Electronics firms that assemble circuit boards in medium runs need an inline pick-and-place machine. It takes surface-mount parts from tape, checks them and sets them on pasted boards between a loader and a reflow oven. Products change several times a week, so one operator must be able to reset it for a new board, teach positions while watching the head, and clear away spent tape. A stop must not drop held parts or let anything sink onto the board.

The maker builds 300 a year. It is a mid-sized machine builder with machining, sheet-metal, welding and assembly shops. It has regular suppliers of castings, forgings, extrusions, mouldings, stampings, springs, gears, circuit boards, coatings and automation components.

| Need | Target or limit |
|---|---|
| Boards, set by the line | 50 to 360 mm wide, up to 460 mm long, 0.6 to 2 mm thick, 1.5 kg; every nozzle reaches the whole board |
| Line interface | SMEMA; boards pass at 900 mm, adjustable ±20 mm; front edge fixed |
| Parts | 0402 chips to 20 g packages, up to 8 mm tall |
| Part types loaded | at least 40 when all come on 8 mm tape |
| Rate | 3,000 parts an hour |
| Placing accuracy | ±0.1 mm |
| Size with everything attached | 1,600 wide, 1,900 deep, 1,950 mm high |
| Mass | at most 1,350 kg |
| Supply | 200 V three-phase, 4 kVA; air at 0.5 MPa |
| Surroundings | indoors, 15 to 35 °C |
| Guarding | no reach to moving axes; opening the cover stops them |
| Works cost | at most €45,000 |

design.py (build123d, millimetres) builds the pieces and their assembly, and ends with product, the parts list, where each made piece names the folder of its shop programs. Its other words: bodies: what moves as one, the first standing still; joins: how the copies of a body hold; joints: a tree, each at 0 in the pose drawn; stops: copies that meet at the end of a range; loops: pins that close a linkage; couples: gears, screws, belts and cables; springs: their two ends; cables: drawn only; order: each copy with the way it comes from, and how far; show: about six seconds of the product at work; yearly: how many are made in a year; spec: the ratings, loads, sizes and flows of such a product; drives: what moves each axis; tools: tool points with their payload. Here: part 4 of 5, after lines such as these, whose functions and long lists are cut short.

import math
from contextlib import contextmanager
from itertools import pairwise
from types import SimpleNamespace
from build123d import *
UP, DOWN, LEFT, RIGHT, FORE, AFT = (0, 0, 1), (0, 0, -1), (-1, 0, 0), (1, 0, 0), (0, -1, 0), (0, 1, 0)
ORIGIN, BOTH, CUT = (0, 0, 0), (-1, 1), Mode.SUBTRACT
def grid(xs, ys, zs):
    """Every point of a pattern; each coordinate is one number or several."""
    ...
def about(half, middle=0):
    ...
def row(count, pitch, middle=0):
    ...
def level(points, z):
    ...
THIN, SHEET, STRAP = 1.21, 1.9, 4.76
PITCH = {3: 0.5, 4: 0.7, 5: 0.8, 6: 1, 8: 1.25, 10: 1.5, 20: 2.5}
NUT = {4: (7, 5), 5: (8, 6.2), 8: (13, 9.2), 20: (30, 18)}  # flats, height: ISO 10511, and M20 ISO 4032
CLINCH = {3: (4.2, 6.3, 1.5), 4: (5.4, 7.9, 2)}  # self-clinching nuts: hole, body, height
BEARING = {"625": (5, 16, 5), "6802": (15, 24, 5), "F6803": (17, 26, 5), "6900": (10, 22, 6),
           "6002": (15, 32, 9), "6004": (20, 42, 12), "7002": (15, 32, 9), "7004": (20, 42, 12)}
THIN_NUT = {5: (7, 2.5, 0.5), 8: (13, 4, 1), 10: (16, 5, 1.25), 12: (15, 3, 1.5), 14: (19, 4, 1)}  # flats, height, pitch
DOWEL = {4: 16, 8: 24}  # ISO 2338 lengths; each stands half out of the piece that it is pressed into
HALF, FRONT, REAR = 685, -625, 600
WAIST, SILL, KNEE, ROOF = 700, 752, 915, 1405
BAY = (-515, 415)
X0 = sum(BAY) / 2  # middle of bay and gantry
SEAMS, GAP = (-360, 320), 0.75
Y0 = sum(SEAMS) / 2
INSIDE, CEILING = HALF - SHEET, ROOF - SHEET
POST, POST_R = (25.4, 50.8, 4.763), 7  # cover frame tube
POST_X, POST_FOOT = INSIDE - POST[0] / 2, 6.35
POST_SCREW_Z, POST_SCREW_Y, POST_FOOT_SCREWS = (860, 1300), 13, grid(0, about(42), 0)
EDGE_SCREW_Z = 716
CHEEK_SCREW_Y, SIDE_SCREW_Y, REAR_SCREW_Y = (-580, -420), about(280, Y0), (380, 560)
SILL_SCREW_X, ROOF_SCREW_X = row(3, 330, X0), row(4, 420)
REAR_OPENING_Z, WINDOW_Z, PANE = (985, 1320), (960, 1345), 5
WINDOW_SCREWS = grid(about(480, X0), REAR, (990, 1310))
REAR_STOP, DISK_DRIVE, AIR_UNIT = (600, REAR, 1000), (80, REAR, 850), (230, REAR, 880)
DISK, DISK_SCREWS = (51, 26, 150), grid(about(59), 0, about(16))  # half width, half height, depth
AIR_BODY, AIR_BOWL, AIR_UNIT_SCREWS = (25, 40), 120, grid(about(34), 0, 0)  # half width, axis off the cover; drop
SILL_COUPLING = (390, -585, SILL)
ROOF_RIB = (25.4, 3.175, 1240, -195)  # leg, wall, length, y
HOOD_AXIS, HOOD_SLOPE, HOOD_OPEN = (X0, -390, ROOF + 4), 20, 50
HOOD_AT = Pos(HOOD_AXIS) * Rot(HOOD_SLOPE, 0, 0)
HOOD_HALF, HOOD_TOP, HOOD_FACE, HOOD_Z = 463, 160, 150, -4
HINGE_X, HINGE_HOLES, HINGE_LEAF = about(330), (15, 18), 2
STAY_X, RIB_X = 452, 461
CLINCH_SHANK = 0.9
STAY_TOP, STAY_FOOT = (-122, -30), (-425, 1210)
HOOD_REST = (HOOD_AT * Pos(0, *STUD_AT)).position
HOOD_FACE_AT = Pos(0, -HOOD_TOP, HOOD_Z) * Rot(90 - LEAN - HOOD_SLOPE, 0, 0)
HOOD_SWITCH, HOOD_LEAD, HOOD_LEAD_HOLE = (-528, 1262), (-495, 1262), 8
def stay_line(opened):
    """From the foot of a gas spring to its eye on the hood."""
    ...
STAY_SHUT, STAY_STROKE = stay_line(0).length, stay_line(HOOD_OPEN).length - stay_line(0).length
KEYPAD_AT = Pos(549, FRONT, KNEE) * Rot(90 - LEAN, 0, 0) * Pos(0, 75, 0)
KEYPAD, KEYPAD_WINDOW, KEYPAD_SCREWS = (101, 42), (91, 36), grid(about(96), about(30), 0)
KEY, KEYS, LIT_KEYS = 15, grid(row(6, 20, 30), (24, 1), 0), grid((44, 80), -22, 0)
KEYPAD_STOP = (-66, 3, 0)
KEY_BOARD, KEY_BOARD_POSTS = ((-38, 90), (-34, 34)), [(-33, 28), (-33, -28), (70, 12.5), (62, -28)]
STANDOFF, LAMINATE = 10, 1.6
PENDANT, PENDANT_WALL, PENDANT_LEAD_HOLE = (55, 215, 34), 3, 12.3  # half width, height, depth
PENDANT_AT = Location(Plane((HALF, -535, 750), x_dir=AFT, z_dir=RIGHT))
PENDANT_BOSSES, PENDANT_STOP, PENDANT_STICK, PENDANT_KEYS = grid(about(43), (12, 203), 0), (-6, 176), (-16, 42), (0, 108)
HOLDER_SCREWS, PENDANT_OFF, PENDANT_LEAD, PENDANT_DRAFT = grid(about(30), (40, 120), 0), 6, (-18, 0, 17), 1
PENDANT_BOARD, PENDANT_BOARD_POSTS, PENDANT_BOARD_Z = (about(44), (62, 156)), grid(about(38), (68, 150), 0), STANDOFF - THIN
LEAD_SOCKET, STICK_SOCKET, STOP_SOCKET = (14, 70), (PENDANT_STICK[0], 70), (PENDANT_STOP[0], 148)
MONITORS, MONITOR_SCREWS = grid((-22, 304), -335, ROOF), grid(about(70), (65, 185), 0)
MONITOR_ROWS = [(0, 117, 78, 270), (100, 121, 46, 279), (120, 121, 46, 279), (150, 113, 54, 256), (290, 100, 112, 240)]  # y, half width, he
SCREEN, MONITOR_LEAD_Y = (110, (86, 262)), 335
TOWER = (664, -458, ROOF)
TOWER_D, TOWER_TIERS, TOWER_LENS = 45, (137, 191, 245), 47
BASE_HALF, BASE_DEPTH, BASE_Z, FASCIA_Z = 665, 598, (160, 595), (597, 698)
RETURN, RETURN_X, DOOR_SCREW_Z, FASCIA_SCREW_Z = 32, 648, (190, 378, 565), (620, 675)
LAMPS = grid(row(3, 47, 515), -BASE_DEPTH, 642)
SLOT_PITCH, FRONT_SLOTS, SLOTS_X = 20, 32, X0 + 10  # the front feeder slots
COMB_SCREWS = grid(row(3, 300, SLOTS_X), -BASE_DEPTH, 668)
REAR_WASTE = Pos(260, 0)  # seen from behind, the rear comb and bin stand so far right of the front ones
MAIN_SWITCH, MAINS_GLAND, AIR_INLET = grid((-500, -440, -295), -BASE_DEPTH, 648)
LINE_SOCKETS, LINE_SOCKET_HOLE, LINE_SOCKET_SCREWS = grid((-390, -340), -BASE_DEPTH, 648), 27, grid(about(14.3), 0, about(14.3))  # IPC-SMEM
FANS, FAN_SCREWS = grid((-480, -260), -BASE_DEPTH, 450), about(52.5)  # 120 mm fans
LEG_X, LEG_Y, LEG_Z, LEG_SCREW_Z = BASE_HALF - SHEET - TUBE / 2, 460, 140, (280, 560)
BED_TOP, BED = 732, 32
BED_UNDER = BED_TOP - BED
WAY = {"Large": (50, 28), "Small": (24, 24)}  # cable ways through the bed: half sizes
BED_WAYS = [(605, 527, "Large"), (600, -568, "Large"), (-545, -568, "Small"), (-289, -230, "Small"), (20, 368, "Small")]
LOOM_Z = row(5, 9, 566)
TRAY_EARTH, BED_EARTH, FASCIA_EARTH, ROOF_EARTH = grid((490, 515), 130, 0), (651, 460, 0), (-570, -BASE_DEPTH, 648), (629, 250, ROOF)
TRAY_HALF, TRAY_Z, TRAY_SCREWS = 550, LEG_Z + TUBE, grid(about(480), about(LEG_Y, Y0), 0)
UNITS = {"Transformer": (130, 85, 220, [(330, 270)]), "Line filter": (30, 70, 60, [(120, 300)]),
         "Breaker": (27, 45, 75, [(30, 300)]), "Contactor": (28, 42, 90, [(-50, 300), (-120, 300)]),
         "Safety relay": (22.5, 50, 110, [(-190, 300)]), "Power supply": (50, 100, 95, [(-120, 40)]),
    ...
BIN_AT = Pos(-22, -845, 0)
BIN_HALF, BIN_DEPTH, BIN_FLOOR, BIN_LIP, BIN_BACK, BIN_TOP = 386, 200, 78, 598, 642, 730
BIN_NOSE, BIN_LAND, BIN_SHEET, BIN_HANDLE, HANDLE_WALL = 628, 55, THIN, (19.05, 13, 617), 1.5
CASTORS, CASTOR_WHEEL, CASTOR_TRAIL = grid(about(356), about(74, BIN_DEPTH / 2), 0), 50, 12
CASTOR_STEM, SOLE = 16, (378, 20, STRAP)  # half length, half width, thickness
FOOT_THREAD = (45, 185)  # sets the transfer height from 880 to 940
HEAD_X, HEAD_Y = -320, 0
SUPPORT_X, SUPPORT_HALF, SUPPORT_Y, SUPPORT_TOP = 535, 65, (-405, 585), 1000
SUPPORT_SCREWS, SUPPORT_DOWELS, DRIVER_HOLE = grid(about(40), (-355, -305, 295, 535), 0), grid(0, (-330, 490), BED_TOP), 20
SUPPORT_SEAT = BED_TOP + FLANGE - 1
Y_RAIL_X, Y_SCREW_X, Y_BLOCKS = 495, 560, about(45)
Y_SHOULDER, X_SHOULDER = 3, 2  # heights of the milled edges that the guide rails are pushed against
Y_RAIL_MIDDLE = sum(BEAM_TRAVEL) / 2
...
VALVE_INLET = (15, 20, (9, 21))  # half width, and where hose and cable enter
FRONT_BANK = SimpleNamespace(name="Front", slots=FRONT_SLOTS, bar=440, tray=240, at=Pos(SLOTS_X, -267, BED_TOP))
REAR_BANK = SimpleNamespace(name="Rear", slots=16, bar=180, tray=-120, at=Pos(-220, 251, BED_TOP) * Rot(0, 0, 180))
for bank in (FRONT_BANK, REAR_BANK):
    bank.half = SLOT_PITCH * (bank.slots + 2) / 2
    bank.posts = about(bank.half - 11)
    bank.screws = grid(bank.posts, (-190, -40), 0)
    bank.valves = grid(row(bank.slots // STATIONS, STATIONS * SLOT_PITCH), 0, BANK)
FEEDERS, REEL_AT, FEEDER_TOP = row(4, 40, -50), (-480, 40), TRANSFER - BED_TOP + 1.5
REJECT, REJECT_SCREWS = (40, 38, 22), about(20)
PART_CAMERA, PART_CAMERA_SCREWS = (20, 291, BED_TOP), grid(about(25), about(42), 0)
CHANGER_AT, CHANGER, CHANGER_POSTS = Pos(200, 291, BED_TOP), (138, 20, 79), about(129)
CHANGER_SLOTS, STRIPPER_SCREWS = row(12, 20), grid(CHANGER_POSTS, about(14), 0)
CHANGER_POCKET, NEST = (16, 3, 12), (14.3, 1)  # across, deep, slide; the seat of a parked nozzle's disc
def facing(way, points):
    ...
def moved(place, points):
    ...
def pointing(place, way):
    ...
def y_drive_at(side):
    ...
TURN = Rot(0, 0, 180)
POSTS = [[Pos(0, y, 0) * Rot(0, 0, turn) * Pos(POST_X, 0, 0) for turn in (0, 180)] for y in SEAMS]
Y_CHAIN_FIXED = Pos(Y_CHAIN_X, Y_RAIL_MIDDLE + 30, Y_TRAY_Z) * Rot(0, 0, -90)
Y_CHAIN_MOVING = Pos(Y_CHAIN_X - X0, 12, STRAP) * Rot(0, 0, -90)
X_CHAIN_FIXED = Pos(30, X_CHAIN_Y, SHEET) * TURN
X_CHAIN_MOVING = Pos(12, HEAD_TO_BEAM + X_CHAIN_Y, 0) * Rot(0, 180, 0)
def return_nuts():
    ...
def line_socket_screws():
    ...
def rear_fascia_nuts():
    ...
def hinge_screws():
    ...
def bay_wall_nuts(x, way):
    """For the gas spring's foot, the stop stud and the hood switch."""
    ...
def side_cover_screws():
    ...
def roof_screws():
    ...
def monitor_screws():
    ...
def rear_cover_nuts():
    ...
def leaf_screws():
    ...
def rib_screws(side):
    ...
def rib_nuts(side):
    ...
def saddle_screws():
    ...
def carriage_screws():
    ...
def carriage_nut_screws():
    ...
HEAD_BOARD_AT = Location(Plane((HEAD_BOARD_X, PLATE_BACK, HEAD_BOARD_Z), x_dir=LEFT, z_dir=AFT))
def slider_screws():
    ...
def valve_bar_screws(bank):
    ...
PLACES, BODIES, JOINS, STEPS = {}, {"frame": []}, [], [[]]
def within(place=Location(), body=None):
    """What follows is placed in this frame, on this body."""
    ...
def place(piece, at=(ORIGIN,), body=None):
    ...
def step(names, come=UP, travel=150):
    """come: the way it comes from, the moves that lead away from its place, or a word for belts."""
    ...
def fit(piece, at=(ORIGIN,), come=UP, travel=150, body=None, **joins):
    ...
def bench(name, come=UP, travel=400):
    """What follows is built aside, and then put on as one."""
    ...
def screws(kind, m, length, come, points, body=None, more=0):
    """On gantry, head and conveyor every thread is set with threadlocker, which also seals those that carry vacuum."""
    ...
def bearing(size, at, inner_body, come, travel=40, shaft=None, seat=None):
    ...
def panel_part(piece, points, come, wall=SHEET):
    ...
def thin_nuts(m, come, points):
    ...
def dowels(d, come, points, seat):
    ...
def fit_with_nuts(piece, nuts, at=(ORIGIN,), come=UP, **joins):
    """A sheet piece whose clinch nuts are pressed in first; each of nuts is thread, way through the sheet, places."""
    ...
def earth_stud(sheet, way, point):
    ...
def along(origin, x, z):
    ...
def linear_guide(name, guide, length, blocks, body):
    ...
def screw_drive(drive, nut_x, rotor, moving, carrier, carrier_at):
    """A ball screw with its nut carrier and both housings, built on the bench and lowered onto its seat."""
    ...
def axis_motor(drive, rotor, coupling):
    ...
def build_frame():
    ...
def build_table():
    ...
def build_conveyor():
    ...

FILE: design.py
def build_banks():
    for bank in (FRONT_BANK, REAR_BANK):
        with within(bank.at):
            with bench(f"{bank.name.lower()} bank"):
                fit(f"{bank.name} bank")
                fit("Valve bar", bank.valves)
                screws("Cap", 4, 30, UP, level(valve_bar_screws(bank), BANK + VALVE_BAR - 8), more=40)
                screws("Set", 6, 25, UP, grid(bank.posts, 0, BANK + 12))
                fit("Bank post", grid(bank.posts, 0, BANK))
                fit(f"{bank.name} bank bar", [(0, 0, BAR_Z + BAR / 2)])
                screws("Cap", 6, 25, UP, grid(bank.posts, 0, BAR_Z + BAR))
                with within(Pos(bank.tray, BAR / 2, BAR_Z + BAR / 2)):
                    fit("Reject tray", [(0, 0, 6 - REJECT[2])], AFT)
                    screws("Button", 3, 6, AFT, grid(REJECT_SCREWS, THIN, 0))
            screws("Cap", 6, 25, UP, level(bank.screws, BANK - 7))
    with within(Pos(PART_CAMERA)):
        fit("Part camera")
        screws("Cap", 5, 16, UP, level(PART_CAMERA_SCREWS, 6))
    with within(CHANGER_AT):
        screws("Set", 6, 25, UP, grid(CHANGER_POSTS, 0, 12))
        fit("Bank post", grid(CHANGER_POSTS, 0, 0))
        changer = fit("Nozzle changer", [(0, 0, BANK_POST[1])])
        screws("Cap", 6, 25, UP, grid(CHANGER_POSTS, 0, BANK_POST[1] + 16), more=CHANGER[2])
        top = BANK_POST[1] + CHANGER[2]
        for k, piece in enumerate(("Fine nozzle", "Cup nozzle"), 1):  # every third nest waits for a chip nozzle
            fit(piece, grid(CHANGER_SLOTS[k::3], -CHANGER_POCKET[2] / 2, top - CHANGER_POCKET[1] - NEST[1] - NOZZLE_DISC[1]), UP, 30, rests=changer)
        fit("Stripper plate", [(0, 0, top)])
        screws("Button", 3, 6, UP, level(STRIPPER_SCREWS, top + THIN))


def build_y_axis():
    for side, name in zip(BOTH, ("Left", "Right")):
        with within(Pos(X0 + side * SUPPORT_X, 0)):
            dowels(8, UP, SUPPORT_DOWELS, ["Bed-1"])
            support = fit(f"{name} support", travel=400)
            screws("Cap", 10, 40, UP, level(SUPPORT_SCREWS, SUPPORT_SEAT), more=SUPPORT_TOP - SUPPORT_SEAT)
        with within(along((X0 + side * Y_RAIL_X, Y_RAIL_MIDDLE, SUPPORT_TOP - Y_SHOULDER), AFT, UP)):
            linear_guide("Y", Y_GUIDE, 25, [BEAM_Y - Y_RAIL_MIDDLE + y for y in Y_BLOCKS], "beam")
        drive, saddle, rotor = Pos(X0, 0) * y_drive_at(side), Pos(X0, BEAM_Y, Y_SCREW_Z) * Rot(0, 0, 90 - 90 * side), f"{name.lower()} y screw"
        with within(drive):
            dowels(4, UP, Y_DRIVE.dowels + Y_DRIVE.tail_dowels, support)
            axis_motor(Y_DRIVE, rotor, screw_drive(Y_DRIVE, BEAM_Y - Y_MOTOR_Y, rotor, "beam", "Y saddle", drive.inverse() * saddle))
        with within(saddle, "beam"):
            screws("Cap", 6, 30, UP, level(saddle_screws(), SADDLE - SADDLE_SINK))
    fit("Axis sensor", moved(Pos(X0, 0, 9), Y_SENSORS))
    thin_nuts(8, UP, moved(Pos(X0, 0), Y_SENSORS))
    fit("Y chain tray", travel=400)
    screws("Cap", 5, 12, UP, level(Y_TRAY_SCREWS, BED_TOP + STRAP))
    chain_end(Y_CHAIN_FIXED)
    with within(Pos(X0, BEAM_Y, Y_SCREW_Z + SADDLE), "beam"):
        dowels(8, UP, BEAM_DOWELS, ["Y saddle-2"])
        fit("Y chain arm")
        screws("Cap", 4, 12, UP, level(Y_ARM_SCREWS, STRAP))
        chain_end(Y_CHAIN_MOVING)


def chain_end(at):
    with within(at):
        fit("Chain end", travel=40)
        screws("Button", 4, 8, UP, level(CHAIN_SCREWS, 3))


BEAM_AT, HEAD_AT = Pos(X0, BEAM_Y, BEAM_Z), Pos(HEAD_X, HEAD_Y, 0)


def build_x_axis():
    nut_x = X_MOTOR_X - HEAD_X + X0
    with within(BEAM_AT, "beam"):
        with bench("beam"):
            beam = fit("X beam")
            screws("Button", 4, 6, UP, [BEAM_EARTH])
            fit("Axis sensor", facing(FORE, grid(X_SENSORS, CHANNEL[1] - BEAM_DEPTH / 2 - 4, 0)), AFT)
            thin_nuts(8, AFT, grid(X_SENSORS, BEAM_DEPTH / 2 - BEAM_POCKET, 0))
            for z in X_RAIL_Z:
                with within(along((0, -BEAM_DEPTH / 2, z), RIGHT, FORE)):
                    linear_guide("X", X_GUIDE, 16, [HEAD_X - X0 + x for x in X_BLOCKS], "carriage")
            with within(X_DRIVE_AT):
                dowels(4, UP, X_DRIVE.dowels + X_DRIVE.tail_dowels, beam)
                coupling = screw_drive(X_DRIVE, nut_x, "x screw", "carriage", "X nut bracket", Pos(nut_x, 0))
            with within(Pos(0, 0, BEAM_HEIGHT / 2)):
                fit_with_nuts("X chain tray", [(4, DOWN, moved(X_CHAIN_FIXED, CHAIN_SCREWS))])
                screws("Button", 4, 8, UP, level(X_TRAY_SCREWS, SHEET))
                chain_end(X_CHAIN_FIXED)
        screws("Cap", 8, 35, UP, level(BEAM_SCREWS + moved(TURN, BEAM_SCREWS), BEAM_FOOT[1] - BEAM_HEIGHT / 2))
        with within(X_DRIVE_AT):
            axis_motor(X_DRIVE, "x screw", coupling)
    with within(HEAD_AT, "carriage"):
        carriage = fit("Carriage", come=FORE)
        screws("Cap", 4, 12, FORE, moved(Pos(0, CARRIAGE_SINKS[0]), carriage_screws()))
        screws("Cap", 5, 16, FORE, moved(Pos(0, CARRIAGE_SINKS[1]), carriage_nut_screws()))
        dowels(4, FORE, grid(HEAD_DOWELS[0], PLATE_BACK, HEAD_DOWELS[1]), carriage)


def build_holder(n):
    with within(Pos(0, 0, HOLDER_Z), f"spindle {n}"), bench(f"holder {n}", DOWN, 30):
        fit("Holder stem")
        fit("Shaft filter", [(0, 0, STEM_Z[2] - SPLINE_END - FILTER[1])], UP, 20)
        fit("Cushion spring", [(0, 0, HOLDER[2])], DOWN, 40)
        with within(body=f"holder {n}"):
            holder = fit("Nozzle holder", come=DOWN, travel=40)
            fit("Cross pin", facing(AFT, [(0, -HOLDER[0] / 2, CROSS_PIN[1])]), FORE, 20, press=holder)
            for side in BOTH:
                fit("Detent ball", [(0, side * BALL_R, BALL_Z)], (0, side, 0), 10)
            fit("Detent ring", [(0, 0, BALL_Z)], DOWN, 10)


def build_rotation(n, housing):
    sleeve, spindle, rotor = f"sleeve {n}", f"spindle {n}", f"r rotor {n}"
    low = BLOCK_Z[0]
    rings = bearing("F6803", facing(DOWN, [(0, 0, RACES_Z[1])]), sleeve, UP, seat=housing) + bearing("F6803", [(0, 0, RACES_Z[0])], sleeve, DOWN, seat=housing)
    fit("Sleeve", [(0, 0, SLEEVE_Z[0])], body=sleeve, press=rings)
    motor = along((0, R_MOTOR_Y, low + R_FLOOR), RIGHT, DOWN)
    step(place("R motor", motor * R_TURN.inverse()) + place("R motor shaft", motor * Rot(0, 0, 90), rotor))
    screws("Cap", 3, 10, DOWN, moved(Pos(0, R_MOTOR_Y, low), R_BOLTS))
    fit("Motor pulley", Pos(0, R_MOTOR_Y, SLEEVE_Z[0]) * Rot(0, 0, -90), DOWN, body=rotor)
    screws("Set", 3, 4, AFT, [(0, R_MOTOR_Y + 6, PULLEY_SCREW_Z)], rotor)
    fit("Spindle pulley", Pos(0, 0, SLEEVE_Z[0]) * Rot(0, 0, 90), DOWN, body=sleeve)
    step(place("Spline nut", [(0, 0, SLEEVE_Z[0])], sleeve) + place("Spline shaft", body=spindle), DOWN, 200)
    screws("Set", 3, 8, FORE, [(0, -13, PULLEY_SCREW_Z)], sleeve)
    fit("R belt", Pos(0, 0, SLEEVE_Z[0]) * Rot(0, 0, 90), "threaded")  # slack, over the open end of the motor's pulley; the motor is then drawn back
    fit("Head sensor", facing(AFT, [(0, -9, INDEX_Z)]), FORE)
    thin_nuts(5, FORE, [(0, BLOCK_FRONT, INDEX_Z)])
    build_holder(n)
    fit("Return spring", [(0, 0, SLEEVE_Z[1])], body=sleeve)
    fit("Spring seat", [(0, 0, SPLINE_Z[1])], body=spindle)


def build_lift(n):
    lift, spindle, rotor = f"lift {n}", f"spindle {n}", f"z rotor {n}"
    with within(body=lift):
        with bench(lift, UP, 250):
            fit("Lift arm")
            bearing("625", facing(DOWN, [(0, 0, ARM_Z[1])]), spindle, UP)
            fit("Rack", [(PINION_R, Z_FACE + RACK / 2, Z_MOTOR_Z)], AFT)
            screws("Cap", 3, 12, FORE, grid(RACK_X, Z_FACE - SLIDER, RACK_SCREW_Z))
        screws("Cap", 3, 10, FORE, slider_screws())
        top = [(0, 0, ARM_Z[1])]
        step(place("Swivel body", top) + place("Swivel rotor", top, spindle))
        screws("Cap", 3, 10, UP, level(SWIVEL_SCREWS, ARM_Z[1] + 3))
    motor = along((0, PLATE_BACK, Z_MOTOR_Z), RIGHT, FORE)
    with bench(rotor, AFT, 60):
        step(place("Z motor", motor) + place("Z motor shaft", motor, rotor))
        fit("Pinion", along((0, Z_FACE, Z_MOTOR_Z), RIGHT, AFT), FORE, body=rotor)
        screws("Set", 3, 4, LEFT, [(-7.5, Z_FACE + PINION_SCREW, Z_MOTOR_Z)], rotor)
    screws("Cap", 3, 12, AFT, [(u, PLATE_BACK + 5, Z_MOTOR_Z + v) for u, v in Z_BOLTS])
    fit("Head sensor", facing(FORE, [(RACK_X, PLATE_Y - 1.3, Z_SENSOR_Z)]), AFT)
    thin_nuts(5, AFT, [(RACK_X, PLATE_BACK, Z_SENSOR_Z)])


def build_head():
    with within(HEAD_AT, "carriage"):
        with bench("head", FORE, 300):
            fit("Head plate")
            screws("Button", 4, 6, UP, [HEAD_EARTH])
            for n, x in enumerate(SPINDLES, 1):
                with within(along((x, PLATE_Y, Z_RAIL_Z), UP, FORE)):
                    linear_guide("Z", Z_GUIDE, 10, [Z_BLOCK_Z - Z_RAIL_Z], f"lift {n}")
                fit("Stop stud", facing(FORE, grid(x, PLATE_Y, Z_STOPS)), FORE)
            with bench("spindle block", FORE, 100):
                housing = fit("Spindle block")
                dowels(4, AFT, grid(BLOCK_DOWELS[0], PLATE_Y, BLOCK_DOWELS[1]), housing)
                for n, x in enumerate(SPINDLES, 1):
                    with within(Pos(x, 0)):
                        build_rotation(n, housing)
                fit("Teaching camera", [(CAMERA_X, 0, 0)])
                screws("Set", 3, 8, RIGHT, [(CAMERA_X + LENS / 2 + 8, 0, INDEX_Z)])
                fit("Ring light", [(CAMERA_X, 0, BLOCK_Z[0])], DOWN)
            screws("Cap", 5, 20, AFT, grid(BLOCK_SCREWS[0], PLATE_BACK, BLOCK_SCREWS[1]))
            for n, x in enumerate(SPINDLES, 1):
                with within(Pos(x, 0)):
                    build_lift(n)
            with within(Pos(0, PLATE_Y, MANIFOLD_Z)):
                fit("Manifold", come=FORE)
                screws("Cap", 4, 30, FORE, grid(MANIFOLD_SCREW_X, -MANIFOLD[0], 11))
                fit("Port seal", facing(FORE, grid(SPINDLES, PORT_SEAL[2] / 2 - MANIFOLD[0], 0)), FORE)
                fit("Ejector", grid(SPINDLES, -MANIFOLD[0], 0), FORE)
                screws("Cap", 3, 12, FORE, grid(SPINDLES, -MANIFOLD[0] - 6, about(EJECTOR_SCREW)))
                for piece, way in (("Air fitting", RIGHT), ("Air plug", LEFT)):
                    fit(piece, facing(way, [(way[0] * (PLATE_HALF - 2), -MANIFOLD[0] / 2, 0)]), way)
            with within(HEAD_BOARD_AT):
                fit("Board spacer", HEAD_BOARD_POSTS)
                fit("Head board", [(0, 0, STANDOFF)])
                screws("Button", 3, 6, UP, level(HEAD_BOARD_POSTS, STANDOFF + LAMINATE))
            with within(Pos(JUNCTION_X, PLATE_BACK, HEAD_BOARD_Z)):
                fit("Junction block", come=AFT)
                screws("Cap", 3, 10, AFT, grid(JUNCTION_SCREWS, 3, 0))
            with within(Pos(0, 0, PLATE_Z[1])):
                with bench("chain arm", UP, 60):
                    fit("X chain arm")
                    chain_end(X_CHAIN_MOVING)
                screws("Cap", 4, 12, UP, grid(CHAIN_ARM_SCREWS, PLATE_Y + PLATE / 2, STRAP))
        screws("Cap", 5, 20, FORE, grid(HEAD_SCREWS[0], PLATE_Y, HEAD_SCREWS[1]))
        fit("Pinion guard", come=FORE)
        for side in BOTH:
            screws("Button", 3, 6, (side, 0, 0), grid(side * (PLATE_HALF + THIN), PLATE_Y + PLATE / 2, PINION_GUARD_SCREW_Z))
        fit("Belt guard", come=[(0, 0, -75), (0, -700, 0)])
        screws("Button", 3, 6, FORE, moved(Pos(0, -THIN), BELT_GUARD_SCREWS))
        for n, x in enumerate(SPINDLES, 1):
            balls = [f"Detent ball-{2 * n - 1}", f"Detent ball-{2 * n}"]
            fit("Chip nozzle", [(x, 0, TIP_Z)], DOWN, 30, f"holder {n}", snap=balls)
            STEPS[-1][-1]["aside"] = {ball: (0, side * 0.5, 0) for ball, side in zip(balls, BOTH)}


BASE_FRONT, BASE_REAR = Pos(0, Y0, 0), Pos(0, Y0, 0) * TURN


def build_comb():
    fit("Tape comb", come=FORE)
    screws("Button", 4, 8, FORE, moved(Pos(0, -SHEET), COMB_SCREWS))


def build_cabinet():
    for at in (BASE_FRONT, BASE_REAR):
        with within(at):
            fit_with_nuts("Base side", return_nuts(), come=RIGHT)
            screws("Button", 4, 8, RIGHT, grid(BASE_HALF, about(LEG_Y), LEG_SCREW_Z))
    with within(BASE_FRONT):
        with bench("front fascia", FORE):
            fit_with_nuts("Front fascia", [(4, AFT, COMB_SCREWS)])
            fit("Lamp plate", come=FORE)
            for piece, lamps in (("Green lamp", LAMPS[:1]), ("Red lamp", LAMPS[1:])):
                panel_part(piece, moved(Pos(0, -1), lamps), FORE, SHEET + 1)
            build_comb()
        fit("Front panel", come=FORE)
    with within(BASE_REAR):
        with bench("rear fascia", FORE):
            earth_stud(fit_with_nuts("Rear fascia", rear_fascia_nuts()), AFT, FASCIA_EARTH)
            fit("Line socket", LINE_SOCKETS, FORE)
            screws("Cap", 3, 8, FORE, moved(Pos(0, -2.4), line_socket_screws()))
            with within(REAR_WASTE):
                build_comb()
            for piece, at in (("Main switch", MAIN_SWITCH), ("Mains gland", MAINS_GLAND), ("Air inlet", AIR_INLET)):
                panel_part(piece, [at], FORE)
        with bench("rear panel", FORE):
            fit("Rear panel")
            fit("Fan", moved(Pos(0, SHEET), FANS), AFT)
            corners = [p for fan in FANS for p in moved(Pos(fan), grid(FAN_SCREWS, 0, FAN_SCREWS))]
            screws("Button", 4, 35, FORE, corners)
            fit("Nut M4", facing(AFT, moved(Pos(0, SHEET + 25), corners)), AFT, 70)
    for at in (BASE_FRONT, BASE_REAR):
        with within(at):
            screws("Button", 4, 8, FORE, grid(about(RETURN_X), -BASE_DEPTH, DOOR_SCREW_Z + FASCIA_SCREW_Z))


def build_keypad():
    with within(KEYPAD_AT):
        with bench("keypad", UP, 80):
            plate = fit("Keypad plate")
            fit("Standoff", facing(DOWN, level(KEY_BOARD_POSTS, SHEET)), press=plate)
            panel_part("Stop button", level([KEYPAD_STOP], SHEET), UP)
            with within(Pos(0, 0, SHEET - STANDOFF)):
                with bench("key board", DOWN, 40):
                    board = fit("Key board", [(0, 0, -LAMINATE)])
                    fit("Key", KEYS, solder=board)
                    fit("Start key", LIT_KEYS[:1], solder=board)
                    fit("Halt key", LIT_KEYS[1:], solder=board)
                screws("Button", 3, 6, DOWN, level(KEY_BOARD_POSTS, -LAMINATE))
        screws("Button", 3, 6, UP, level(KEYPAD_SCREWS, SHEET))


def build_covers():
    for pair, y, turn in zip(POSTS, SEAMS, (0, 180)):
        with bench(f"{'rear' if turn else 'front'} cover frame", UP, 800):
            bar = fit("Cover bar", Pos(0, y, CEILING - POST[0] / 2) * Rot(0, 0, turn))
            posts = fit("Cover post", pair, DOWN, weld=bar)
            fit("Post foot", [p * Pos(0, 0, BED_TOP) for p in pair], DOWN, weld=posts)
        screws("Cap", 6, 16, UP, [p for post in pair for p in level(moved(post, POST_FOOT_SCREWS), BED_TOP + POST_FOOT)])
    for side, name, edge in zip(BOTH, ("Left", "Right"), BAY):
        inward = (-side, 0, 0)
        with bench(f"{name.lower()} cheek", FORE):
            if side < 0:
                skin = fit("Left cheek")
                fit("Left cheek wall", [(-HALF, 0, 0)], LEFT, weld=skin)
            else:
                skin = fit_with_nuts("Right cheek", [(3, pointing(KEYPAD_AT, DOWN), moved(KEYPAD_AT, KEYPAD_SCREWS))])
                fit_with_nuts("Right cheek wall", [(4, LEFT, moved(PENDANT_AT, HOLDER_SCREWS))], [(INSIDE, 0, 0)], RIGHT, weld=skin)
            fit_with_nuts("Bay wall", bay_wall_nuts(edge, (side, 0, 0)), [(min(edge, edge + side * SHEET), 0, 0)], inward, weld=skin)
            if side > 0:
                build_keypad()
                fit("Small grommet", facing(inward, [(edge, *HOOD_LEAD)]), inward, 20)
                fit("Hood switch", [(edge, *HOOD_SWITCH)], inward)
                screws("Cap", 3, 16, inward, grid(edge - 11, HOOD_SWITCH[0], about(11, HOOD_SWITCH[1])))
                with within(Pos(TOWER)):
                    lenses = [place(f"{colour} lens", [(0, 0, z)])[0] for colour, z in zip(("Green", "Amber", "Red"), TOWER_TIERS)]
                    step(place("Signal tower") + lenses)
                    fit("Panel nut", facing(DOWN, [(0, 0, -SHEET)]), DOWN, 55)
    with bench("rear cover", AFT):
        skin = fit_with_nuts("Rear cover", [rear_cover_nuts()])
        fit("Feeder tunnel", REAR_BANK.at, FORE, weld=skin)
        fit("Rear wall", grid((-HALF, INSIDE), 0, 0), FORE, 400, weld=skin)
        panel_part("Stop button", [REAR_STOP], AFT)
        for piece, at, holes in (("Disk drive", DISK_DRIVE, DISK_SCREWS), ("Air unit", AIR_UNIT, AIR_UNIT_SCREWS)):
            fit(piece, [at], AFT, 200)
            screws("Button", 4, 8, AFT, moved(Pos(at) * Pos(0, 3), holes))
    for side, at in zip(BOTH, (BASE_REAR, BASE_FRONT)):
        posts = grid(side * HALF, (SEAMS[0] - POST_SCREW_Y, SEAMS[1] + POST_SCREW_Y), POST_SCREW_Z)
        screws("Button", 4, 8, (side, 0, 0), posts + grid(side * HALF, CHEEK_SCREW_Y + REAR_SCREW_Y, EDGE_SCREW_Z))
        with within(at):
            fit("Side cover", come=RIGHT)
            screws("Button", 4, 8, RIGHT, side_cover_screws())
    with bench("sill", UP, 150):
        fit("Sill")
        panel_part("Air coupling", [SILL_COUPLING], UP)
    screws("Button", 4, 8, FORE, grid(SILL_SCREW_X, FRONT, EDGE_SCREW_Z))
    screws("Button", 4, 8, AFT, grid(SILL_SCREW_X, REAR, EDGE_SCREW_Z))
    with within(REAR_BANK.at):
        for k, x in enumerate(FEEDERS):
            with bench(f"feeder {k + 1}", FORE):
                feeder = fit("Tape feeder", [(x, 0, 0)], clamp=["Rear bank-1"])
                fit("Tape reel", facing(LEFT, [(x + 4.9, *REEL_AT)]), LEFT, rests=feeder)  # it turns on its peg as the tape is drawn off
        fit("Dummy feeder", grid([x for x in row(REAR_BANK.slots, SLOT_PITCH) if x not in FEEDERS], 0, 0), FORE, 400, clamp=["Rear bank-1"])
    with within(FRONT_BANK.at):  # lifted in over the sill
        fit("Dummy feeder", grid(row(FRONT_BANK.slots, SLOT_PITCH), 0, 0), [(0, -12, 0), (0, 0, 60), (0, -600, 0)], clamp=["Front bank-1"])
    fit("Rear window", come=AFT)
    screws("Button", 4, 10, AFT, moved(Pos(0, PANE), WINDOW_SCREWS))
    with bench("roof"):
        roof = fit_with_nuts("Roof", [(4, DOWN, monitor_screws())])
        fit("Roof rib", Pos(0, ROOF_RIB[3], CEILING) * Rot(180, 0, 0), DOWN, weld=roof)
        earth_stud(roof, DOWN, ROOF_EARTH)
    screws("Button", 4, 8, UP, roof_screws())
    fit("Large grommet", moved(Pos(0, MONITOR_LEAD_Y), MONITORS), UP, 20)
    for at in MONITORS:
        with within(Pos(at)):
            fit("Monitor stand")
            screws("Button", 4, 12, UP, level(MONITOR_SCREWS, 8))
            step(place("Monitor case") + place("Monitor screen"))


def build_hood():
    hinges = leaf_screws()
    with bench("hood", pointing(HOOD_AT, UP)):
        with within(HOOD_AT, "hood"):
            pane = fit("Hood")
            with within(HOOD_FACE_AT):
                fit("Hood magnet", [(HOOD_HALF - 7, -93, -PANE)], DOWN, glue=pane)
            for side, name in zip(BOTH, ("Left", "Right")):
                fit_with_nuts(f"{name} hood rib", rib_nuts(side), come=DOWN)
                screws("Button", 4, 10, UP, rib_screws(side))
            leaves = place("Hinge leaf", grid(HINGE_X, 0, 0))
        for leaf, x in zip(leaves, HINGE_X):
            step([leaf] + place("Hinge base", moved(Pos(HOOD_AXIS), [(x, 0, 0)])))
        with within(HOOD_AT, "hood"):
            screws("Button", 4, 12, UP, level(hinges, HOOD_Z + HINGE_LEAF))
            fit("Nut M4", facing(DOWN, level(hinges, HOOD_Z - PANE)), DOWN, 20)
    screws("Button", 4, 8, UP, level(hinge_screws(), ROOF + HINGE_LEAF))
    for n, side in enumerate(BOTH, 1):
        way = [(-40 * side, 0, 0), (0, 0, -200), (0, -400, 0)]  # in through the feeder bay
        fit("Stop stud", facing((-side, 0, 0), [(BAY[n - 1], HOOD_REST.Y, HOOD_REST.Z)]), way)
        with within(along((X0 + side * STAY_X, *STAY_FOOT), (side, 0, 0), stay_line(0))):
            step(place("Gas spring tube", body=f"stay tube {n}") + place("Gas spring rod", body=f"stay rod {n}"), way)
            # Each shoulder is drawn tight on the shank of its clinch nut.
            fit("Long shoulder screw", facing(LEFT, [(BAY[1] + SHEET - CLINCH_SHANK - X0 - STAY_X, 0, 0)]), way)
            fit("Short shoulder screw", facing(LEFT, [(RIB_X - CLINCH_SHANK - STAY_X, 0, STAY_SHUT)]), way, body="hood")


PENDANT_BODY = PENDANT_AT * Pos(0, 0, PENDANT_OFF)


def build_pendant():
    with within(PENDANT_AT):
        holder = fit("Pendant holder")
        screws("Button", 4, 8, UP, level(HOLDER_SCREWS, SHEET))
    face = PENDANT[2]
    with within(PENDANT_BODY), bench("pendant", AFT, 200):
        case = fit("Pendant case", rests=holder)
        fit("Key mat", level([PENDANT_KEYS], face), glue=case)
        fit("Legend plate", level([PENDANT_STOP], face))
        panel_part("Stop button", level([PENDANT_STOP], face + 1), UP, PENDANT_WALL + 1)
        panel_part("Joystick", level([PENDANT_STICK], face), UP, PENDANT_WALL)
        with within(Rot(-PENDANT_DRAFT, 0, 0) * Pos(PENDANT_LEAD)):
            fit("Pendant gland", facing(FORE, [ORIGIN]), FORE, 30)
            fit("Thin nut M12", facing(AFT, [(0, PENDANT_WALL, 0)]), [pointing(PENDANT_BODY, move) for move in ((0, 10, 0), (0, 0, -60))])
        with bench("pendant back", DOWN, 60):
            fit("Standoff", level(PENDANT_BOARD_POSTS, -THIN), DOWN, press=fit("Pendant back"))
            fit("Pendant board", [(0, 0, PENDANT_BOARD_Z)])
            screws("Button", 3, 6, UP, level(PENDANT_BOARD_POSTS, PENDANT_BOARD_Z + LAMINATE))
        fit("Tapping screw", facing(DOWN, level(PENDANT_BOSSES, -THIN)), DOWN, 15)


BINS = {"bin": BIN_AT, "rear bin": BASE_REAR * REAR_WASTE * BASE_FRONT.inverse() * BIN_AT}


def build_bin(name, at):
    with within(at, name), bench(name, FORE):
        front = fit("Bin front")
        back = fit("Bin back", weld=front)
        sides = fit("Bin side", [(-BIN_HALF - SHEET / 2, 0, 0)], LEFT, weld=front + back)
        handle = fit("Bin handle", [(0, *BIN_HANDLE[1:])], weld=sides)
        fit("Bin side", [(BIN_HALF + SHEET / 2, 0, 0)], RIGHT, weld=front + back + handle)
        for castor in CASTORS:
            with within(Pos(castor)):
                step(place("Castor fork") + place("Castor wheel", [(0, CASTOR_TRAIL, CASTOR_WHEEL / 2)]), DOWN)
        for pair in (CASTORS[::2], CASTORS[1::2]):
            y = pair[0][1]
            past_handle = [pointing(at, move) for move in ((0, 0, 100), (0, BIN_DEPTH / 2 - y, 0), (0, 0, BIN_TOP))]
            fit("Bin sole", [(0, y, BIN_FLOOR + BIN_SHEET)], past_handle)
            fit("Nut M8", level(pair, BIN_FLOOR + BIN_SHEET + SOLE[2]), past_handle)


for build in (build_frame, build_table, build_conveyor, build_banks, build_y_axis, build_x_axis, build_head,
              build_cabinet, build_covers, build_hood, build_pendant):
    build()
for waste_bin in BINS.items():
    build_bin(*waste_bin)
fit("Work board", [(BOARD_LEFT + BOARD[0] / 2, FIXED_Y + 0.05, TRANSFER)], RIGHT, 1000, "board")


# ================================================================ Cables and hoses
CABLES, PORTS_USED = [], {}
POWER, SIGNAL, AIR, EARTH = "black rubber", "grey rubber", "#2f7fd0 plastic", "#8fbf2a rubber"
SUPPLY_EARTH, BOND = level(TRAY_EARTH, TRAY_Z + STRAP + 2)


def on(body, *points, at=Location()):
    return [(body, Vector(p)) for p in moved(at, points)]


def cable(d, finish, *corners):
    """Runs straight from corner to corner and rounds each; a plain point lies on the frame."""
    corners = [c if isinstance(c[0], str) else ("frame", Vector(c)) for c in corners]
    ways = [(b[1] - a[1]).normalized() for a, b in pairwise(corners)]
    through = [(*corners[0], ways[0])]
    for (body, point), before, after in zip(corners[1:], ways, ways[1:]):
        back = 3.3 * d * math.tan(math.radians(before.get_angle(after)) / 2)
        through += [(body, point - before * back, before), (body, point + after * back, after)] if back > 0.5 else [(body, point, after)]
    through.append((*corners[-1], ways[-1]))
    CABLES.append({"d": d, "finish": finish, "through": [[body, [round(v, 2) for v in p], [round(v, 4) for v in way]] for body, p, way in through]})


def looped(d, finish, *runs):
    """Runs that are clamped on different bodies, with a free loop from each to the next."""
    for run in runs:
        cable(d, finish, *run)
    parts = [CABLES.pop()["through"] for _ in runs][::-1]
    CABLES.append({"d": d, "finish": finish, "through": sum(parts, [])})


def port(unit, copy=0):
    """The next free socket on top of an electrical unit, and a corner above it at the height of the looms."""
    w, d, h, places = UNITS[unit]
    w, d = (w, d / 2) if unit == "Transformer" else (w - 14 * (w > 36), d)
    k = PORTS_USED[unit, copy] = PORTS_USED.get((unit, copy), -1) + 1
    across = max(1, int((w - 2) / 7))
    x, y = places[copy][0] + row(across, 14)[k % across], places[copy][1] + d - 9 - 14 * (k // across)
    return [(x, y, TRAY_Z + STRAP + h), (x, y, LOOM_Z[sum(PORTS_USED.values()) % len(LOOM_Z)])]

def from_unit(unit, x, y, z, copy=0):
    """From a unit along the looms and up through a way in the bed."""
    start, above = port(unit, copy)
    square = [(above[0], y, above[2])] if min(abs(above[0] - x), abs(above[1] - y)) > 60 else []
    return [start, above, *square, (x, y, above[2]), (x, y, z)]


def link(d, finish, one, other):
    a, b = port(*one), port(*other)
    cable(d, finish, *a, (*b[0][:2], a[1][2]), b[0])


def wire_base():
    switch, gland, inlet = moved(BASE_REAR, [MAIN_SWITCH, MAINS_GLAND, AIR_INLET])
    x, y, z = gland
    cable(12, POWER, (x, y + 300, 6), (x, y + 90, 6), (x, y + 90, z), (x, y - 42, z), (switch[0] - 10, y - 42, z))
    fascia, (way_x, way_y, _) = moved(BASE_REAR, [FASCIA_EARTH])[0], BED_WAYS[0]
    cable(3, EARTH, (x + 30, y - 42, z), (x + 30, y - 42, 500), (*SUPPLY_EARTH[:2], 500), SUPPLY_EARTH)
    for low, *onward in ((510, (fascia[0], fascia[1] - 30, 510), (fascia[0], fascia[1] - 30, z), (fascia[0], fascia[1] - 10, z)),
                         (520, (BOND[0], way_y - 18, 520), (way_x + 38, way_y - 18, 520), (way_x + 38, way_y - 18, 765),
                          (*BED_EARTH[:2], 765), (*BED_EARTH[:2], BED_TOP + 5)),
                         (530, (BOND[0], way_y + 18, 530), (ROOF_EARTH[0], way_y + 18, 530), (ROOF_EARTH[0], way_y + 18, 1360),
                          (*ROOF_EARTH[:2], 1360), (*ROOF_EARTH[:2], ROOF - 10))):
        cable(3, EARTH, BOND, (*BOND[:2], low), *onward)
    unit_x, unit_y, unit_z = moved(Pos(0, AIR_BODY[1]), [AIR_UNIT])[0]
    cable(8, AIR, (unit_x - 58, y + 300, 4), (unit_x - 58, unit_y, 4), (unit_x - 58, unit_y, unit_z), (unit_x - AIR_BODY[0], unit_y, unit_z))
    cable(8, AIR, (unit_x + AIR_BODY[0], unit_y, unit_z), (inlet[0], unit_y, unit_z), (inlet[0], unit_y, z), (inlet[0], y + 10, z))
    cable(6, AIR, (unit_x, unit_y, unit_z - AIR_BOWL), (unit_x, unit_y, 3), (unit_x, y + 300, 3))  # condensate
    star, above = port("Transformer")
    cable(3, EARTH, star, above, (*BOND[:2], above[2]), BOND)
    cable(6, POWER, *from_unit("Breaker", switch[0], y - 40, z - 10))
    cable(8, AIR, *from_unit("Dump valve", inlet[0], y - 60, z), (inlet[0], y - 10, z))
    contactors = [("Contactor", 0), ("Contactor", 1)]
    supply = [("Breaker",), ("Line filter",), ("Transformer",), *contactors, ("Drive fuses",)]
    amplifiers = [("Servo amplifier", k) for k in range(3)] + [("Head amplifier", k) for k in range(2)]
    for one, other in [*pairwise(supply), *pairwise([("Transformer",), ("Supply fuses",), ("Power supply",)]), *((supply[-1], a) for a in amplifiers)]:
        link(7, POWER, one, other)
    for unit in ("Card rack", "Safety relay"):
        link(5, POWER, ("Power supply",), (unit,))
    for one, other in [*pairwise([("Power supply",), *contactors, ("Stepper driver",)]), (contactors[1], ("Valve island",))]:  # through the fourth poles
        link(5, POWER, one, other)
    for unit in [*amplifiers, *((name,) for name in ("Safety relay", "Stepper driver", "Valve island", "Dump valve"))]:
        link(5, SIGNAL, ("Card rack",), unit)
    for coil in [*contactors, ("Dump valve",)]:
        link(4, SIGNAL, ("Safety relay",), coil)
    link(6, AIR, ("Dump valve",), ("Valve island",))
    cable(6, AIR, *from_unit("Dump valve", *SILL_COUPLING[:2], SILL - 14))
    for x, y, z in moved(BASE_REAR, LINE_SOCKETS):
        cable(5, SIGNAL, *from_unit("Card rack", x, y - 45, z), (x, y - 10, z))
    for x, y, z in moved(BASE_REAR, FANS):
        cable(3, POWER, *from_unit("Power supply", x, y - 20, z + 60))
    for x, y, z in moved(BASE_FRONT, LAMPS):
        for core in about(4, x):
            cable(2, SIGNAL, *from_unit("Card rack", core, y + 55, z), (core, y + 35, z))
    (x, y, z), (start, above) = moved(PENDANT_BODY, [PENDANT_LEAD])[0], port("Card rack")
    cable(7, "#3a3a36 rubber", (x, y, z + 10), (x, y, 150), (640, -690, 4), (560, -790, 4), (470, -750, 4), (470, -650, 4), (TRAY_HALF + 6, -560, 4), (TRAY_HALF + 6, -380, 4),
          (TRAY_HALF + 6, -380, above[2]), above, start)
    (x, _, z), over = PENDANT_LEAD, PENDANT_BOARD_Z + 15
    for *start, socket in (((x, 10, z), (x, 24, z), (LEAD_SOCKET[0], 24, over), (*LEAD_SOCKET, over), LEAD_SOCKET),
                           ((PENDANT_STICK[0], PENDANT_STICK[1] + 11, over), (*STICK_SOCKET, over), STICK_SOCKET),
                           ((PENDANT_STOP[0], PENDANT_STOP[1] - 11, over), (*STOP_SOCKET, over), STOP_SOCKET),
                           ((*PENDANT_KEYS, PENDANT[2]), PENDANT_KEYS)):
        cable(4, SIGNAL, *on("frame", *start, (*socket, PENDANT_BOARD_Z + LAMINATE), at=PENDANT_BODY))  # 8, 5, 4 and 11 cores


def wire_deck():
    (rear_x, rear_y, *_), (front_x, front_y, *_), (left_x, *_), (mid_x, mid_y, *_), (_, camera_y, *_) = BED_WAYS
    top = Y_SCREW_Z + Y_DRIVE.half + 12
    for k, (x, lane) in enumerate(zip(about(Y_SCREW_X, X0), (left_x, front_x - 24))):
        for back, shift, finish in ((45, 6, POWER), (Y_DRIVE.motor - 15, -6, SIGNAL)):
            y = Y_MOTOR_Y - back
            cable(7, finish, *from_unit("Servo amplifier", lane + shift, front_y + 12, top + 35, k), (x, y, top + 35), (x, y, top))
    for unit, d, lane, (u, v, w) in (("Card rack", 5, 5, (25, -22, SHEET - STANDOFF - LAMINATE)), ("Safety relay", 4, -5, (*KEYPAD_STOP[:2], SHEET - 28))):
        behind, end = moved(KEYPAD_AT, [(u, v, w - 24), (u, v, w)])
        cable(d, SIGNAL, *from_unit(unit, front_x + lane, front_y - 10, 880), (*behind[:2], 880), behind, end)
    (y, z), way = HOOD_SWITCH, HOOD_LEAD[0]
    cable(4, SIGNAL, *from_unit("Safety relay", front_x + 28, front_y + 14, z - 60), (front_x + 28, way, z), (BAY[1] - 24, way, z), (BAY[1] - 24, way, z - 45),
          (BAY[1] - 6, y, z - 45), (BAY[1] - 6, y, z - 18))
    cable(5, SIGNAL, *from_unit("Card rack", front_x + 40, front_y + 14, 1150), (*TOWER[:2], 1280), (*TOWER[:2], ROOF - 16))
    y = BELT_MOTOR_Y - 33
    cable(5, POWER, *from_unit("Stepper driver", front_x - 40, front_y, 780), (front_x - 40, y, 780), (BELT_X, y, 780), (BELT_X, y, BELT_Z - 27))
    for k, (x, y, z) in enumerate(moved(Pos(X0, 0, -26), Y_SENSORS)):
        low = 760 + 6 * k
        cable(3, SIGNAL, *from_unit("Card rack", rear_x - 42, rear_y + 6 * k, low), (rear_x - 42, y, low), (rear_x - 42, y, z - 14), (x, y, z - 14), (x, y, z))
    for k, (x, y, z) in enumerate(moved(Pos(0, MONITOR_LEAD_Y), MONITORS)):
        for unit, shift, finish in (("Supply fuses", -4, POWER), ("Card rack", 4, SIGNAL)):
            lane, there = rear_x + 34 + 7 * k, y + shift
            cable(5, finish, *from_unit(unit, lane, rear_y + shift, 1300), (lane, there, 1300), (lane, there, z - 22), (x, there, z - 22),
                  (x, there, z + 150 + shift), (x, y - MONITOR_LEAD_Y + MONITOR_ROWS[-1][0], z + 150 + shift))
    cable(4, SIGNAL, *from_unit("Safety relay", REAR_STOP[0], rear_y + 18, REAR_STOP[2]), (REAR_STOP[0], REAR - 28, REAR_STOP[2]))
    under = [("Card rack", 3, SIGNAL, x, 10) for x in BOARD_SENSOR_X] + [("Valve island", 4, AIR, STOPPER_X, STOPPER_LENGTH)]
    for k, (unit, d, finish, x, tail) in enumerate(under):
        lane, low = mid_x - 15 + 5 * k, BED_TOP + 16 + 6 * k
        cable(d, finish, *from_unit(unit, lane, mid_y, low), (lane, SENSOR_Y, low), (x, SENSOR_Y, low), (x, SENSOR_Y, ANGLE_TOP - tail))
    for y, z in zip((-75, -60), CYLINDER_PORTS):
        cable(4, AIR, *from_unit("Valve island", TABLE_X, y, BED_UNDER + z), (TABLE_X, -32.5, BED_UNDER + z))
    for k, port_y in enumerate(CLAMP_PORTS):  # a rolling loop follows the moving rail
        lane, y, low, high, bight = -340 - 10 * k, MOVING_Y + RAIL + port_y, 772 + 6 * k, 845, 110
        looped(4, AIR, [*from_unit("Valve island", mid_x + 9 + 6 * k, mid_y, low), (lane, mid_y, low), (lane, bight, low)],
               on("moving rail", (lane, bight, high), (lane, y, high), (lane, y, CLAMP_Z), (CLAMP_X - CLAMP_BODY[0], y, CLAMP_Z)))
    half, behind, heights = VALVE_INLET
    for k, (unit, d, finish) in enumerate((("Dump valve", 6, AIR), ("Valve island", 5, SIGNAL))):
        (left, y, z), (right, *_), (rear, back, _) = (p for bank in (FRONT_BANK, REAR_BANK) for p in moved(bank.at * Pos(0, behind, heights[k]), bank.valves))
        cable(d, finish, *from_unit(unit, mid_x - 12 * k, y, z), (left - half, y, z))
        cable(d, finish, (left + half, y, z), (right - half, y, z))
        lane = PART_CAMERA[0] - 46
        cable(d, finish, *from_unit(unit, PART_CAMERA[0] + 11 * k, camera_y + 12, z), (lane, camera_y + 12, z), (lane, back, z), (rear + half, back, z))
    for unit, finish, shift in (("Power supply", POWER, -12), ("Card rack", SIGNAL, -4)):
        (x, y, z), lane = DISK_DRIVE, camera_y + shift
        cable(5, finish, *from_unit(unit, PART_CAMERA[0] + 12, lane, z), (x - shift, lane, z), (x - shift, y - DISK[2], z))
    x, y, z = PART_CAMERA
    cable(6, SIGNAL, *from_unit("Card rack", x, camera_y, z + 70), (x, y + 33, z + 70))


def wire_chains():
    """Through the Y chain to the beam, and on through the X chain to the head."""
    y_moving, x_fixed = Pos(X0, BEAM_Y, Y_SCREW_Z + SADDLE) * Y_CHAIN_MOVING, BEAM_AT * Pos(0, 0, BEAM_HEIGHT / 2) * X_CHAIN_FIXED
    x_moving = HEAD_AT * Pos(0, 0, PLATE_Z[1]) * X_CHAIN_MOVING
    y_runs, x_runs = ([CHAIN[2] + (stroke / 2 + side * (fixed.inverse() * moving).position.X) / 2 for side in (1, -1)]
                      for stroke, fixed, moving in ((Y_DRIVE.stroke, Y_CHAIN_FIXED, y_moving), (X_DRIVE.stroke, x_fixed, x_moving)))
    for u in about(CHAIN[0] / 2 - 2):
        start, v = (CHAIN[2], u, CHAIN[1] / 2), CHAIN[1] / 2
        looped(14, "black plastic", on("frame", start, (y_runs[0], u, v), at=Y_CHAIN_FIXED), on("beam", (y_runs[1], u, v), start, at=y_moving))
        looped(14, "black plastic", on("beam", start, (x_runs[0], u, v), at=x_fixed), on("carriage", (x_runs[1], -u, v), (CHAIN[2], -u, v), at=x_moving))

    def to_beam(unit, copy, u, v, *onward):
        """From a unit or, with none, from the tray's bond screw."""
        x, y, z = Y_CHAIN_X + u, BED_WAYS[0][1] - 28 + v, Y_TRAY_Z + v
        rising = from_unit(unit, x, y, z, copy) if unit else [BOND, (*BOND[:2], 540), (BOND[0], y, 540), (x, y, 540), (x, y, z)]
        return ([*rising, *on("frame", (y_runs[0], u, v), at=Y_CHAIN_FIXED)],
                [*on("beam", (y_runs[1], u, v), (12 - X_CHAIN_Y + u, u, v), at=y_moving), *on("beam", (Y_CHAIN_X - X0 + u, X_CHAIN_Y - u, onward[0][2]), *onward, at=BEAM_AT)])

    lanes, low, high = row(5, 8), 9, 17
    ends = [("Servo amplifier", 2, 6, finish, X_MOTOR_X + back, X_SCREW_Y + X_DRIVE.half + 12) for back, finish in ((45, POWER), (X_DRIVE.motor - 15, SIGNAL))]
    for u, (unit, copy, d, finish, x, y) in zip((-17, -11, -5, 5, 14), [("Card rack", 0, 3, SIGNAL, x, 20) for x in X_SENSORS] + ends):
        looped(d, finish, *to_beam(unit, copy, u, low, (x, X_CHAIN_Y - u, 0), (x, y, 0)))
    x, y, z = BEAM_EARTH
    looped(3, EARTH, *to_beam(None, 0, -0.7, low, (x, X_CHAIN_Y + 0.7, z + 40), (x, y, z + 40), (x, y, z + 2)))
    floor, (u, v, top) = z + SHEET + low, HEAD_EARTH
    looped(3, EARTH, on("beam", (x, y, z + 2), (x, y, z + 34), (x - 40, X_CHAIN_Y, z + 34), (x - 80, X_CHAIN_Y, floor), (30 - x_runs[0], X_CHAIN_Y, floor), at=BEAM_AT),
           [*on("carriage", (x_runs[1], 0, low), at=x_moving),
            *on("carriage", (u, HEAD_TO_BEAM + X_CHAIN_Y, top - low), (u, v + 45, top + 16), (u, v, top + 16), (u, v, top + 2), at=HEAD_AT)])
    z, face, gallery = PLATE_Z[1] - high, PLATE_BACK + 22, PLATE_Y - MANIFOLD[0] / 2
    trunks = [("Dump valve", 0, AIR, [(126, 120, z), (126, gallery, MANIFOLD_Z), (PLATE_HALF + 10, gallery, MANIFOLD_Z)]),
              ("Card rack", 0, SIGNAL, [(CAMERA_X, 130, z), (CAMERA_X, 0, z + 8), (CAMERA_X, 0, BLOCK_Z[1] + 65)]),
              ("Head amplifier", 0, POWER, [(JUNCTION_X + 10, face, z)]), ("Head amplifier", 1, POWER, [(JUNCTION_X - 10, face, z)]),
              ("Card rack", 0, SIGNAL, [(36, 145, z), (HEAD_BOARD_X, 145, z), (HEAD_BOARD_X, PLATE_BACK + STANDOFF + LAMINATE, z + 6)])]
    for u, (unit, copy, finish, onward) in zip(lanes, trunks):
        tray = (30 - x_runs[0], X_CHAIN_Y - u, BEAM_HEIGHT / 2 + SHEET + high)
        head = [*on("carriage", (x_runs[1], -u, high), at=x_moving), *on("carriage", (onward[0][0], HEAD_TO_BEAM + X_CHAIN_Y - u, z), *onward, at=HEAD_AT)]
        looped(6, finish, *to_beam(unit, copy, u, high, tray), head)


def wire_head():
    def lead(d, finish, *points):
        cable(d, finish, *on("carriage", *points, at=HEAD_AT))

    def plug(x, y):
        """Into a socket of the head board."""
        return moved(HEAD_BOARD_AT, [(x, y, 32), (x, y, STANDOFF + LAMINATE)])

    face = PLATE_BACK + 22
    for k, x in enumerate(SPINDLES):
        socket, shift = JUNCTION_X + row(4, 10)[k], 3.2 * k
        lead(3, POWER, (socket, face, HEAD_BOARD_Z - 12), (socket, 160 - shift, HEAD_BOARD_Z - 12), (socket, 160 - shift, 1290), (x, PLATE_BACK + 52, 1290), (x, PLATE_BACK + 52, Z_MOTOR_Z + 26))
        z, riser = BLOCK_Z[0] + R_FLOOR + 65 - shift, 82 + shift
        lead(3, POWER, (x, R_MOTOR_Y - 18, z), (x, 9, z), (riser, 9, z), (riser, 9, 1240), (riser + 18, 22, 1280), (riser + 18, 116, 1280), (riser + 18, 116, HEAD_BOARD_Z - 3),
             (socket, 116, HEAD_BOARD_Z - 3), (socket, face, HEAD_BOARD_Z - 3))
        above, pad = plug(HOME_SOCKETS[7 - k], -17)
        y, riser = -43 - shift, -PLATE_HALF - 4 - shift
        lead(2, SIGNAL, (x, -34, INDEX_Z), (x, y, INDEX_Z), (riser, y, INDEX_Z), (riser, y, pad[2]), (riser, above[1], pad[2]), above, pad)
        above, pad = plug(HOME_SOCKETS[3 - k], -17)
        lead(2, SIGNAL, (x + RACK_X, PLATE_Y + 23.7, Z_SENSOR_Z), (x + RACK_X, above[1], Z_SENSOR_Z), above, pad)
        above, pad = plug(EJECTOR_SOCKETS[3 - k], -7)
        over_y, top = PLATE_BACK + 50, PLATE_Z[1] + 10
        clear_x = x + math.copysign(14, x) * (abs(x) < 30)
        lead(2, SIGNAL, (x, 15, MANIFOLD_Z + 7), (x, 15, top), (clear_x, over_y, top), (clear_x, over_y, pad[2]), above, pad)
        looped(4, AIR, on("carriage", (x, 0, MANIFOLD_Z - 8.5), (x, 0, MANIFOLD_Z - 12), at=HEAD_AT), on("carriage", (x, -45, 1256), (x, -45, 1248), at=HEAD_AT),
               on(f"lift {k + 1}", (x, 0, ARM_Z[1] + 32), (x, 0, ARM_Z[1] + 28), at=HEAD_AT))
    above, pad = plug(*LIGHT_SOCKET)
    z, y, riser = BLOCK_Z[0] - 8, -58, -PLATE_HALF - 17
    lead(2, POWER, (CAMERA_X, -19, z), (CAMERA_X, y, z), (riser, y, z), (riser, y, pad[2]), (riser, above[1], pad[2]), above, pad)


for wire in (wire_base, wire_deck, wire_chains, wire_head):
    wire()


# ================================================================ Parts list
DC01, S235, ALU, C45, STAINLESS = "steel DC01", "mild steel S235", "aluminium 6061-T6", "steel C45", "stainless steel 303"
LIGHT, DARK, BLACK, BEIGE = "#a9aaa4 paint", "#45484b paint", "#1c1d1f paint", "#a7a693 plastic"
ANODISED, BLACKENED = "black anodised aluminium", "blackened steel"
MADE = [
    (S235, LIGHT, ["Frame leg", "Long rail", "Cross rail", "Foot pad", "Bed", "Cover post", "Post foot", "Cover bar", "Roof rib"]),
    (DC01, DARK, ["Base side", "Front fascia", "Rear fascia", "Front panel", "Rear panel", "Bin front", "Bin back", "Bin side"]),
    (S235, DARK, ["Bin handle", "Bin sole"]),
    (DC01, LIGHT, ["Left cheek", "Right cheek", "Left cheek wall", "Right cheek wall", "Bay wall", "Sill", "Side cover", "Roof", "Rear cover", "Rear wall",
                   "Feeder tunnel", "Pendant back", "Pendant holder"]),
    (DC01, BLACK, ["Tape comb", "Keypad plate", "X chain tray", "Left hood rib", "Right hood rib", "Belt guard", "Pinion guard"]),
    (S235, BLACK, ["Y chain tray", "Y chain arm", "X chain arm", "Belt motor bracket", "Jockey bracket"]),
    (S235, "zinc steel", ["Electrics tray"]),
    ("stainless steel 304", "stainless steel", ["Guide lip", "Edge pusher", "Reject tray", "Stripper plate"]),
    ("acrylic", "#25272a plastic", ["Hood", "Rear window"]),
    ("ABS", "#b4b3aa plastic", ["Pendant case"]),
    ("FR4", "green plastic", ["Key board", "Head board", "Pendant board"]),
    ("cast iron", BLACK, ["Left support", "Right support"]),
    ("aluminium A356", BLACK, ["X beam"]),
    (ALU, ANODISED, ["Y drive housing", "Y tail housing", "Y saddle", "X drive housing", "X tail housing", "X nut bracket", "Carriage", "Head plate", "Spindle block",
                     "Lift arm", "Fixed rail", "Moving rail", "Conveyor stand", "Width slider", "Sensor angle", "Nozzle changer"]),
    (ALU, "aluminium", ["Manifold", "Belt idler", "Belt pulley", "Belt ledge", "Front bank bar", "Rear bank bar"]),
    (S235, BLACKENED, ["Y bearing cap", "X bearing cap", "Support table", "Bank post"]),
    (S235, "nickel steel", ["Front bank", "Rear bank"]),
    (C45, BLACKENED, ["Rack", "Pinion", "Hexagon shaft"]),
    ("tool steel O1", BLACKENED, ["Fine nozzle", "Chip nozzle", "Cup nozzle"]),
    ("phosphor bronze", "bronze", ["Holder stem"]),
    (STAINLESS, "stainless steel", ["Sleeve", "Spring seat", "Nozzle holder", "Support pin"]),
    ("spring steel", "steel", ["Return spring", "Cushion spring"]),
]


def bought(name, finish="steel", grams=None, threads=(), material=None, **more):
    entry = {"bought": name, "finish": finish, "grams": grams, "threads": list(threads), "material": material, **more}
    return {key: value for key, value in entry.items() if value}


def thread(male, d, points, way, length, pitch=None):
    return [{"male": male, "d": d, "pitch": pitch or PITCH[d], "from": p, "to": tuple(Vector(p) + Vector(way) * length)} for p in points]


PANEL_THREAD = thread(True, 22, [ORIGIN], DOWN, 12, 1)
BOUGHT = {
    **{name: {"bought": {"Cap": "ISO4762", "Button": "ISO7380", "Set": "ISO4026"}[name.split()[0]] + " " + name.split()[2]} for name in PLACES if " screw M" in name},
    **{f"Nut M{m}": {"bought": f"{'ISO4032' if m == 20 else 'ISO10511'} M{m}"} for m in NUT},
    **{f"Clinch nut M{m}": {"bought": f"CLINCH M{m}"} for m in CLINCH},
    **{f"{size} way liner": bought("rubber edge strip, cut to length", "black rubber", material="rubber") for size in WAY},
    "Earth stud": {"bought": "STUD M4x10"},
    "Pendant gland": {"bought": "GLAND M12"},
    "Port seal": {"bought": "ORING 4x1"},
    **{f"Bearing {size} {ring}": {"bought": {"7": "angular contact ball bearing ", "F": "flanged ball bearing "}.get(size[0], "BEARING ") + size}
       for size in BEARING for ring in ("inner", "outer")},
    **{f"Thin nut M{m}": bought(f"thin lock nut M{m} x {pitch}", threads=thread(False, m, [ORIGIN], UP, height, pitch)) for m, (_, height, pitch) in THIN_NUT.items()},
    "Small grommet": bought("rubber grommet for an 8 mm hole", "black rubber", material="rubber"),
    "Large grommet": bought("rubber grommet for a 22 mm hole", "black rubber", material="rubber"),
    "Tapping screw": {"bought": "TAPPING 2.9x9.5"},
    **{f"Dowel {d}": {"bought": f"ISO2338 {d}x{length}"} for d, length in DOWEL.items()},
    "Cross pin": {"bought": f"ISO2338 {CROSS_PIN[0]}x{HOLDER[0]}"},
    "Standoff": {"bought": f"STANDOFF M3x{STANDOFF}"},
    "Detent ring": {"bought": "ORING 6.5x1.5"},
    "Detent ball": bought(f"hardened steel ball {BALL} mm"),
    "Board spacer": bought("hexagon spacer M3 x 10, male-female", "brass", 1.5, thread(True, 3, [ORIGIN], DOWN, 6) + thread(False, 3, [(0, 0, STANDOFF)], DOWN, 6)),
    "Long shoulder screw": bought("shoulder screw 5 x 20, M4", threads=thread(True, 4, [ORIGIN], DOWN, 3)),
    "Short shoulder screw": bought("shoulder screw 5 x 14, M4", threads=thread(True, 4, [ORIGIN], DOWN, 3)),
    "Panel nut": bought("panel nut M22 x 1", "black plastic", 3, thread(False, 22, [ORIGIN], UP, 4, 1)),
    "Circlip": bought("circlip DIN 471 15 x 1", BLACKENED, material="spring steel", flexible=True),
    "Shim ring": bought("shim washer DIN 988 5 x 8 x 1"),
    "Stop stud": bought("urethane-faced stop 8 x 9 on an M3 stud", "black plastic", 1, thread(True, 3, [ORIGIN], DOWN, 5)),
    "Levelling foot": bought("levelling foot M20, 90 mm pad", BLACKENED, 1300, thread(True, 20, [(0, 0, FOOT_THREAD[0])], UP, FOOT_THREAD[1] - FOOT_THREAD[0])),
    "Axis sensor": bought("inductive proximity sensor M8 x 1, 24 V, 2 mm on all metals", grams=12, threads=thread(True, 8, [ORIGIN], DOWN, 35, 1)),
    "Head sensor": bought("inductive proximity sensor M5 x 0.5, 24 V, 1.5 mm", grams=4, threads=thread(True, 5, [ORIGIN], DOWN, 25, 0.5)),
    "Board sensor": bought("diffuse photoelectric sensor M5 x 0.5, 24 V", grams=4, threads=thread(True, 5, [ORIGIN], DOWN, 25, 0.5)),
    "Z motor": bought("AC servo motor 200 V 50 W 0.16 N m with encoder, 38 mm flange", BLACK, 310),
    "Z motor shaft": bought("AC servo motor 200 V 50 W 0.16 N m with encoder, 38 mm flange"),
    "R motor": bought("AC servo motor 200 V 30 W 0.095 N m with encoder, 25 mm flange", BLACK, 200, thread(False, 3, moved(R_TURN, R_BOLTS), DOWN, 7)),
    "R motor shaft": bought("AC servo motor 200 V 30 W 0.095 N m with encoder, 25 mm flange"),
    "Belt motor": bought("stepper motor NEMA 17, 24 V 1.5 A 0.4 N m", BLACK, 250, thread(False, 3, grid(NEMA_17, NEMA_17, 0), DOWN, 6)),
    "Belt motor shaft": bought("stepper motor NEMA 17, 24 V 1.5 A 0.4 N m"),
    "Belt coupling": bought("clamp coupling, D bore 5 to 3/8 inch hexagon", "aluminium", 20),
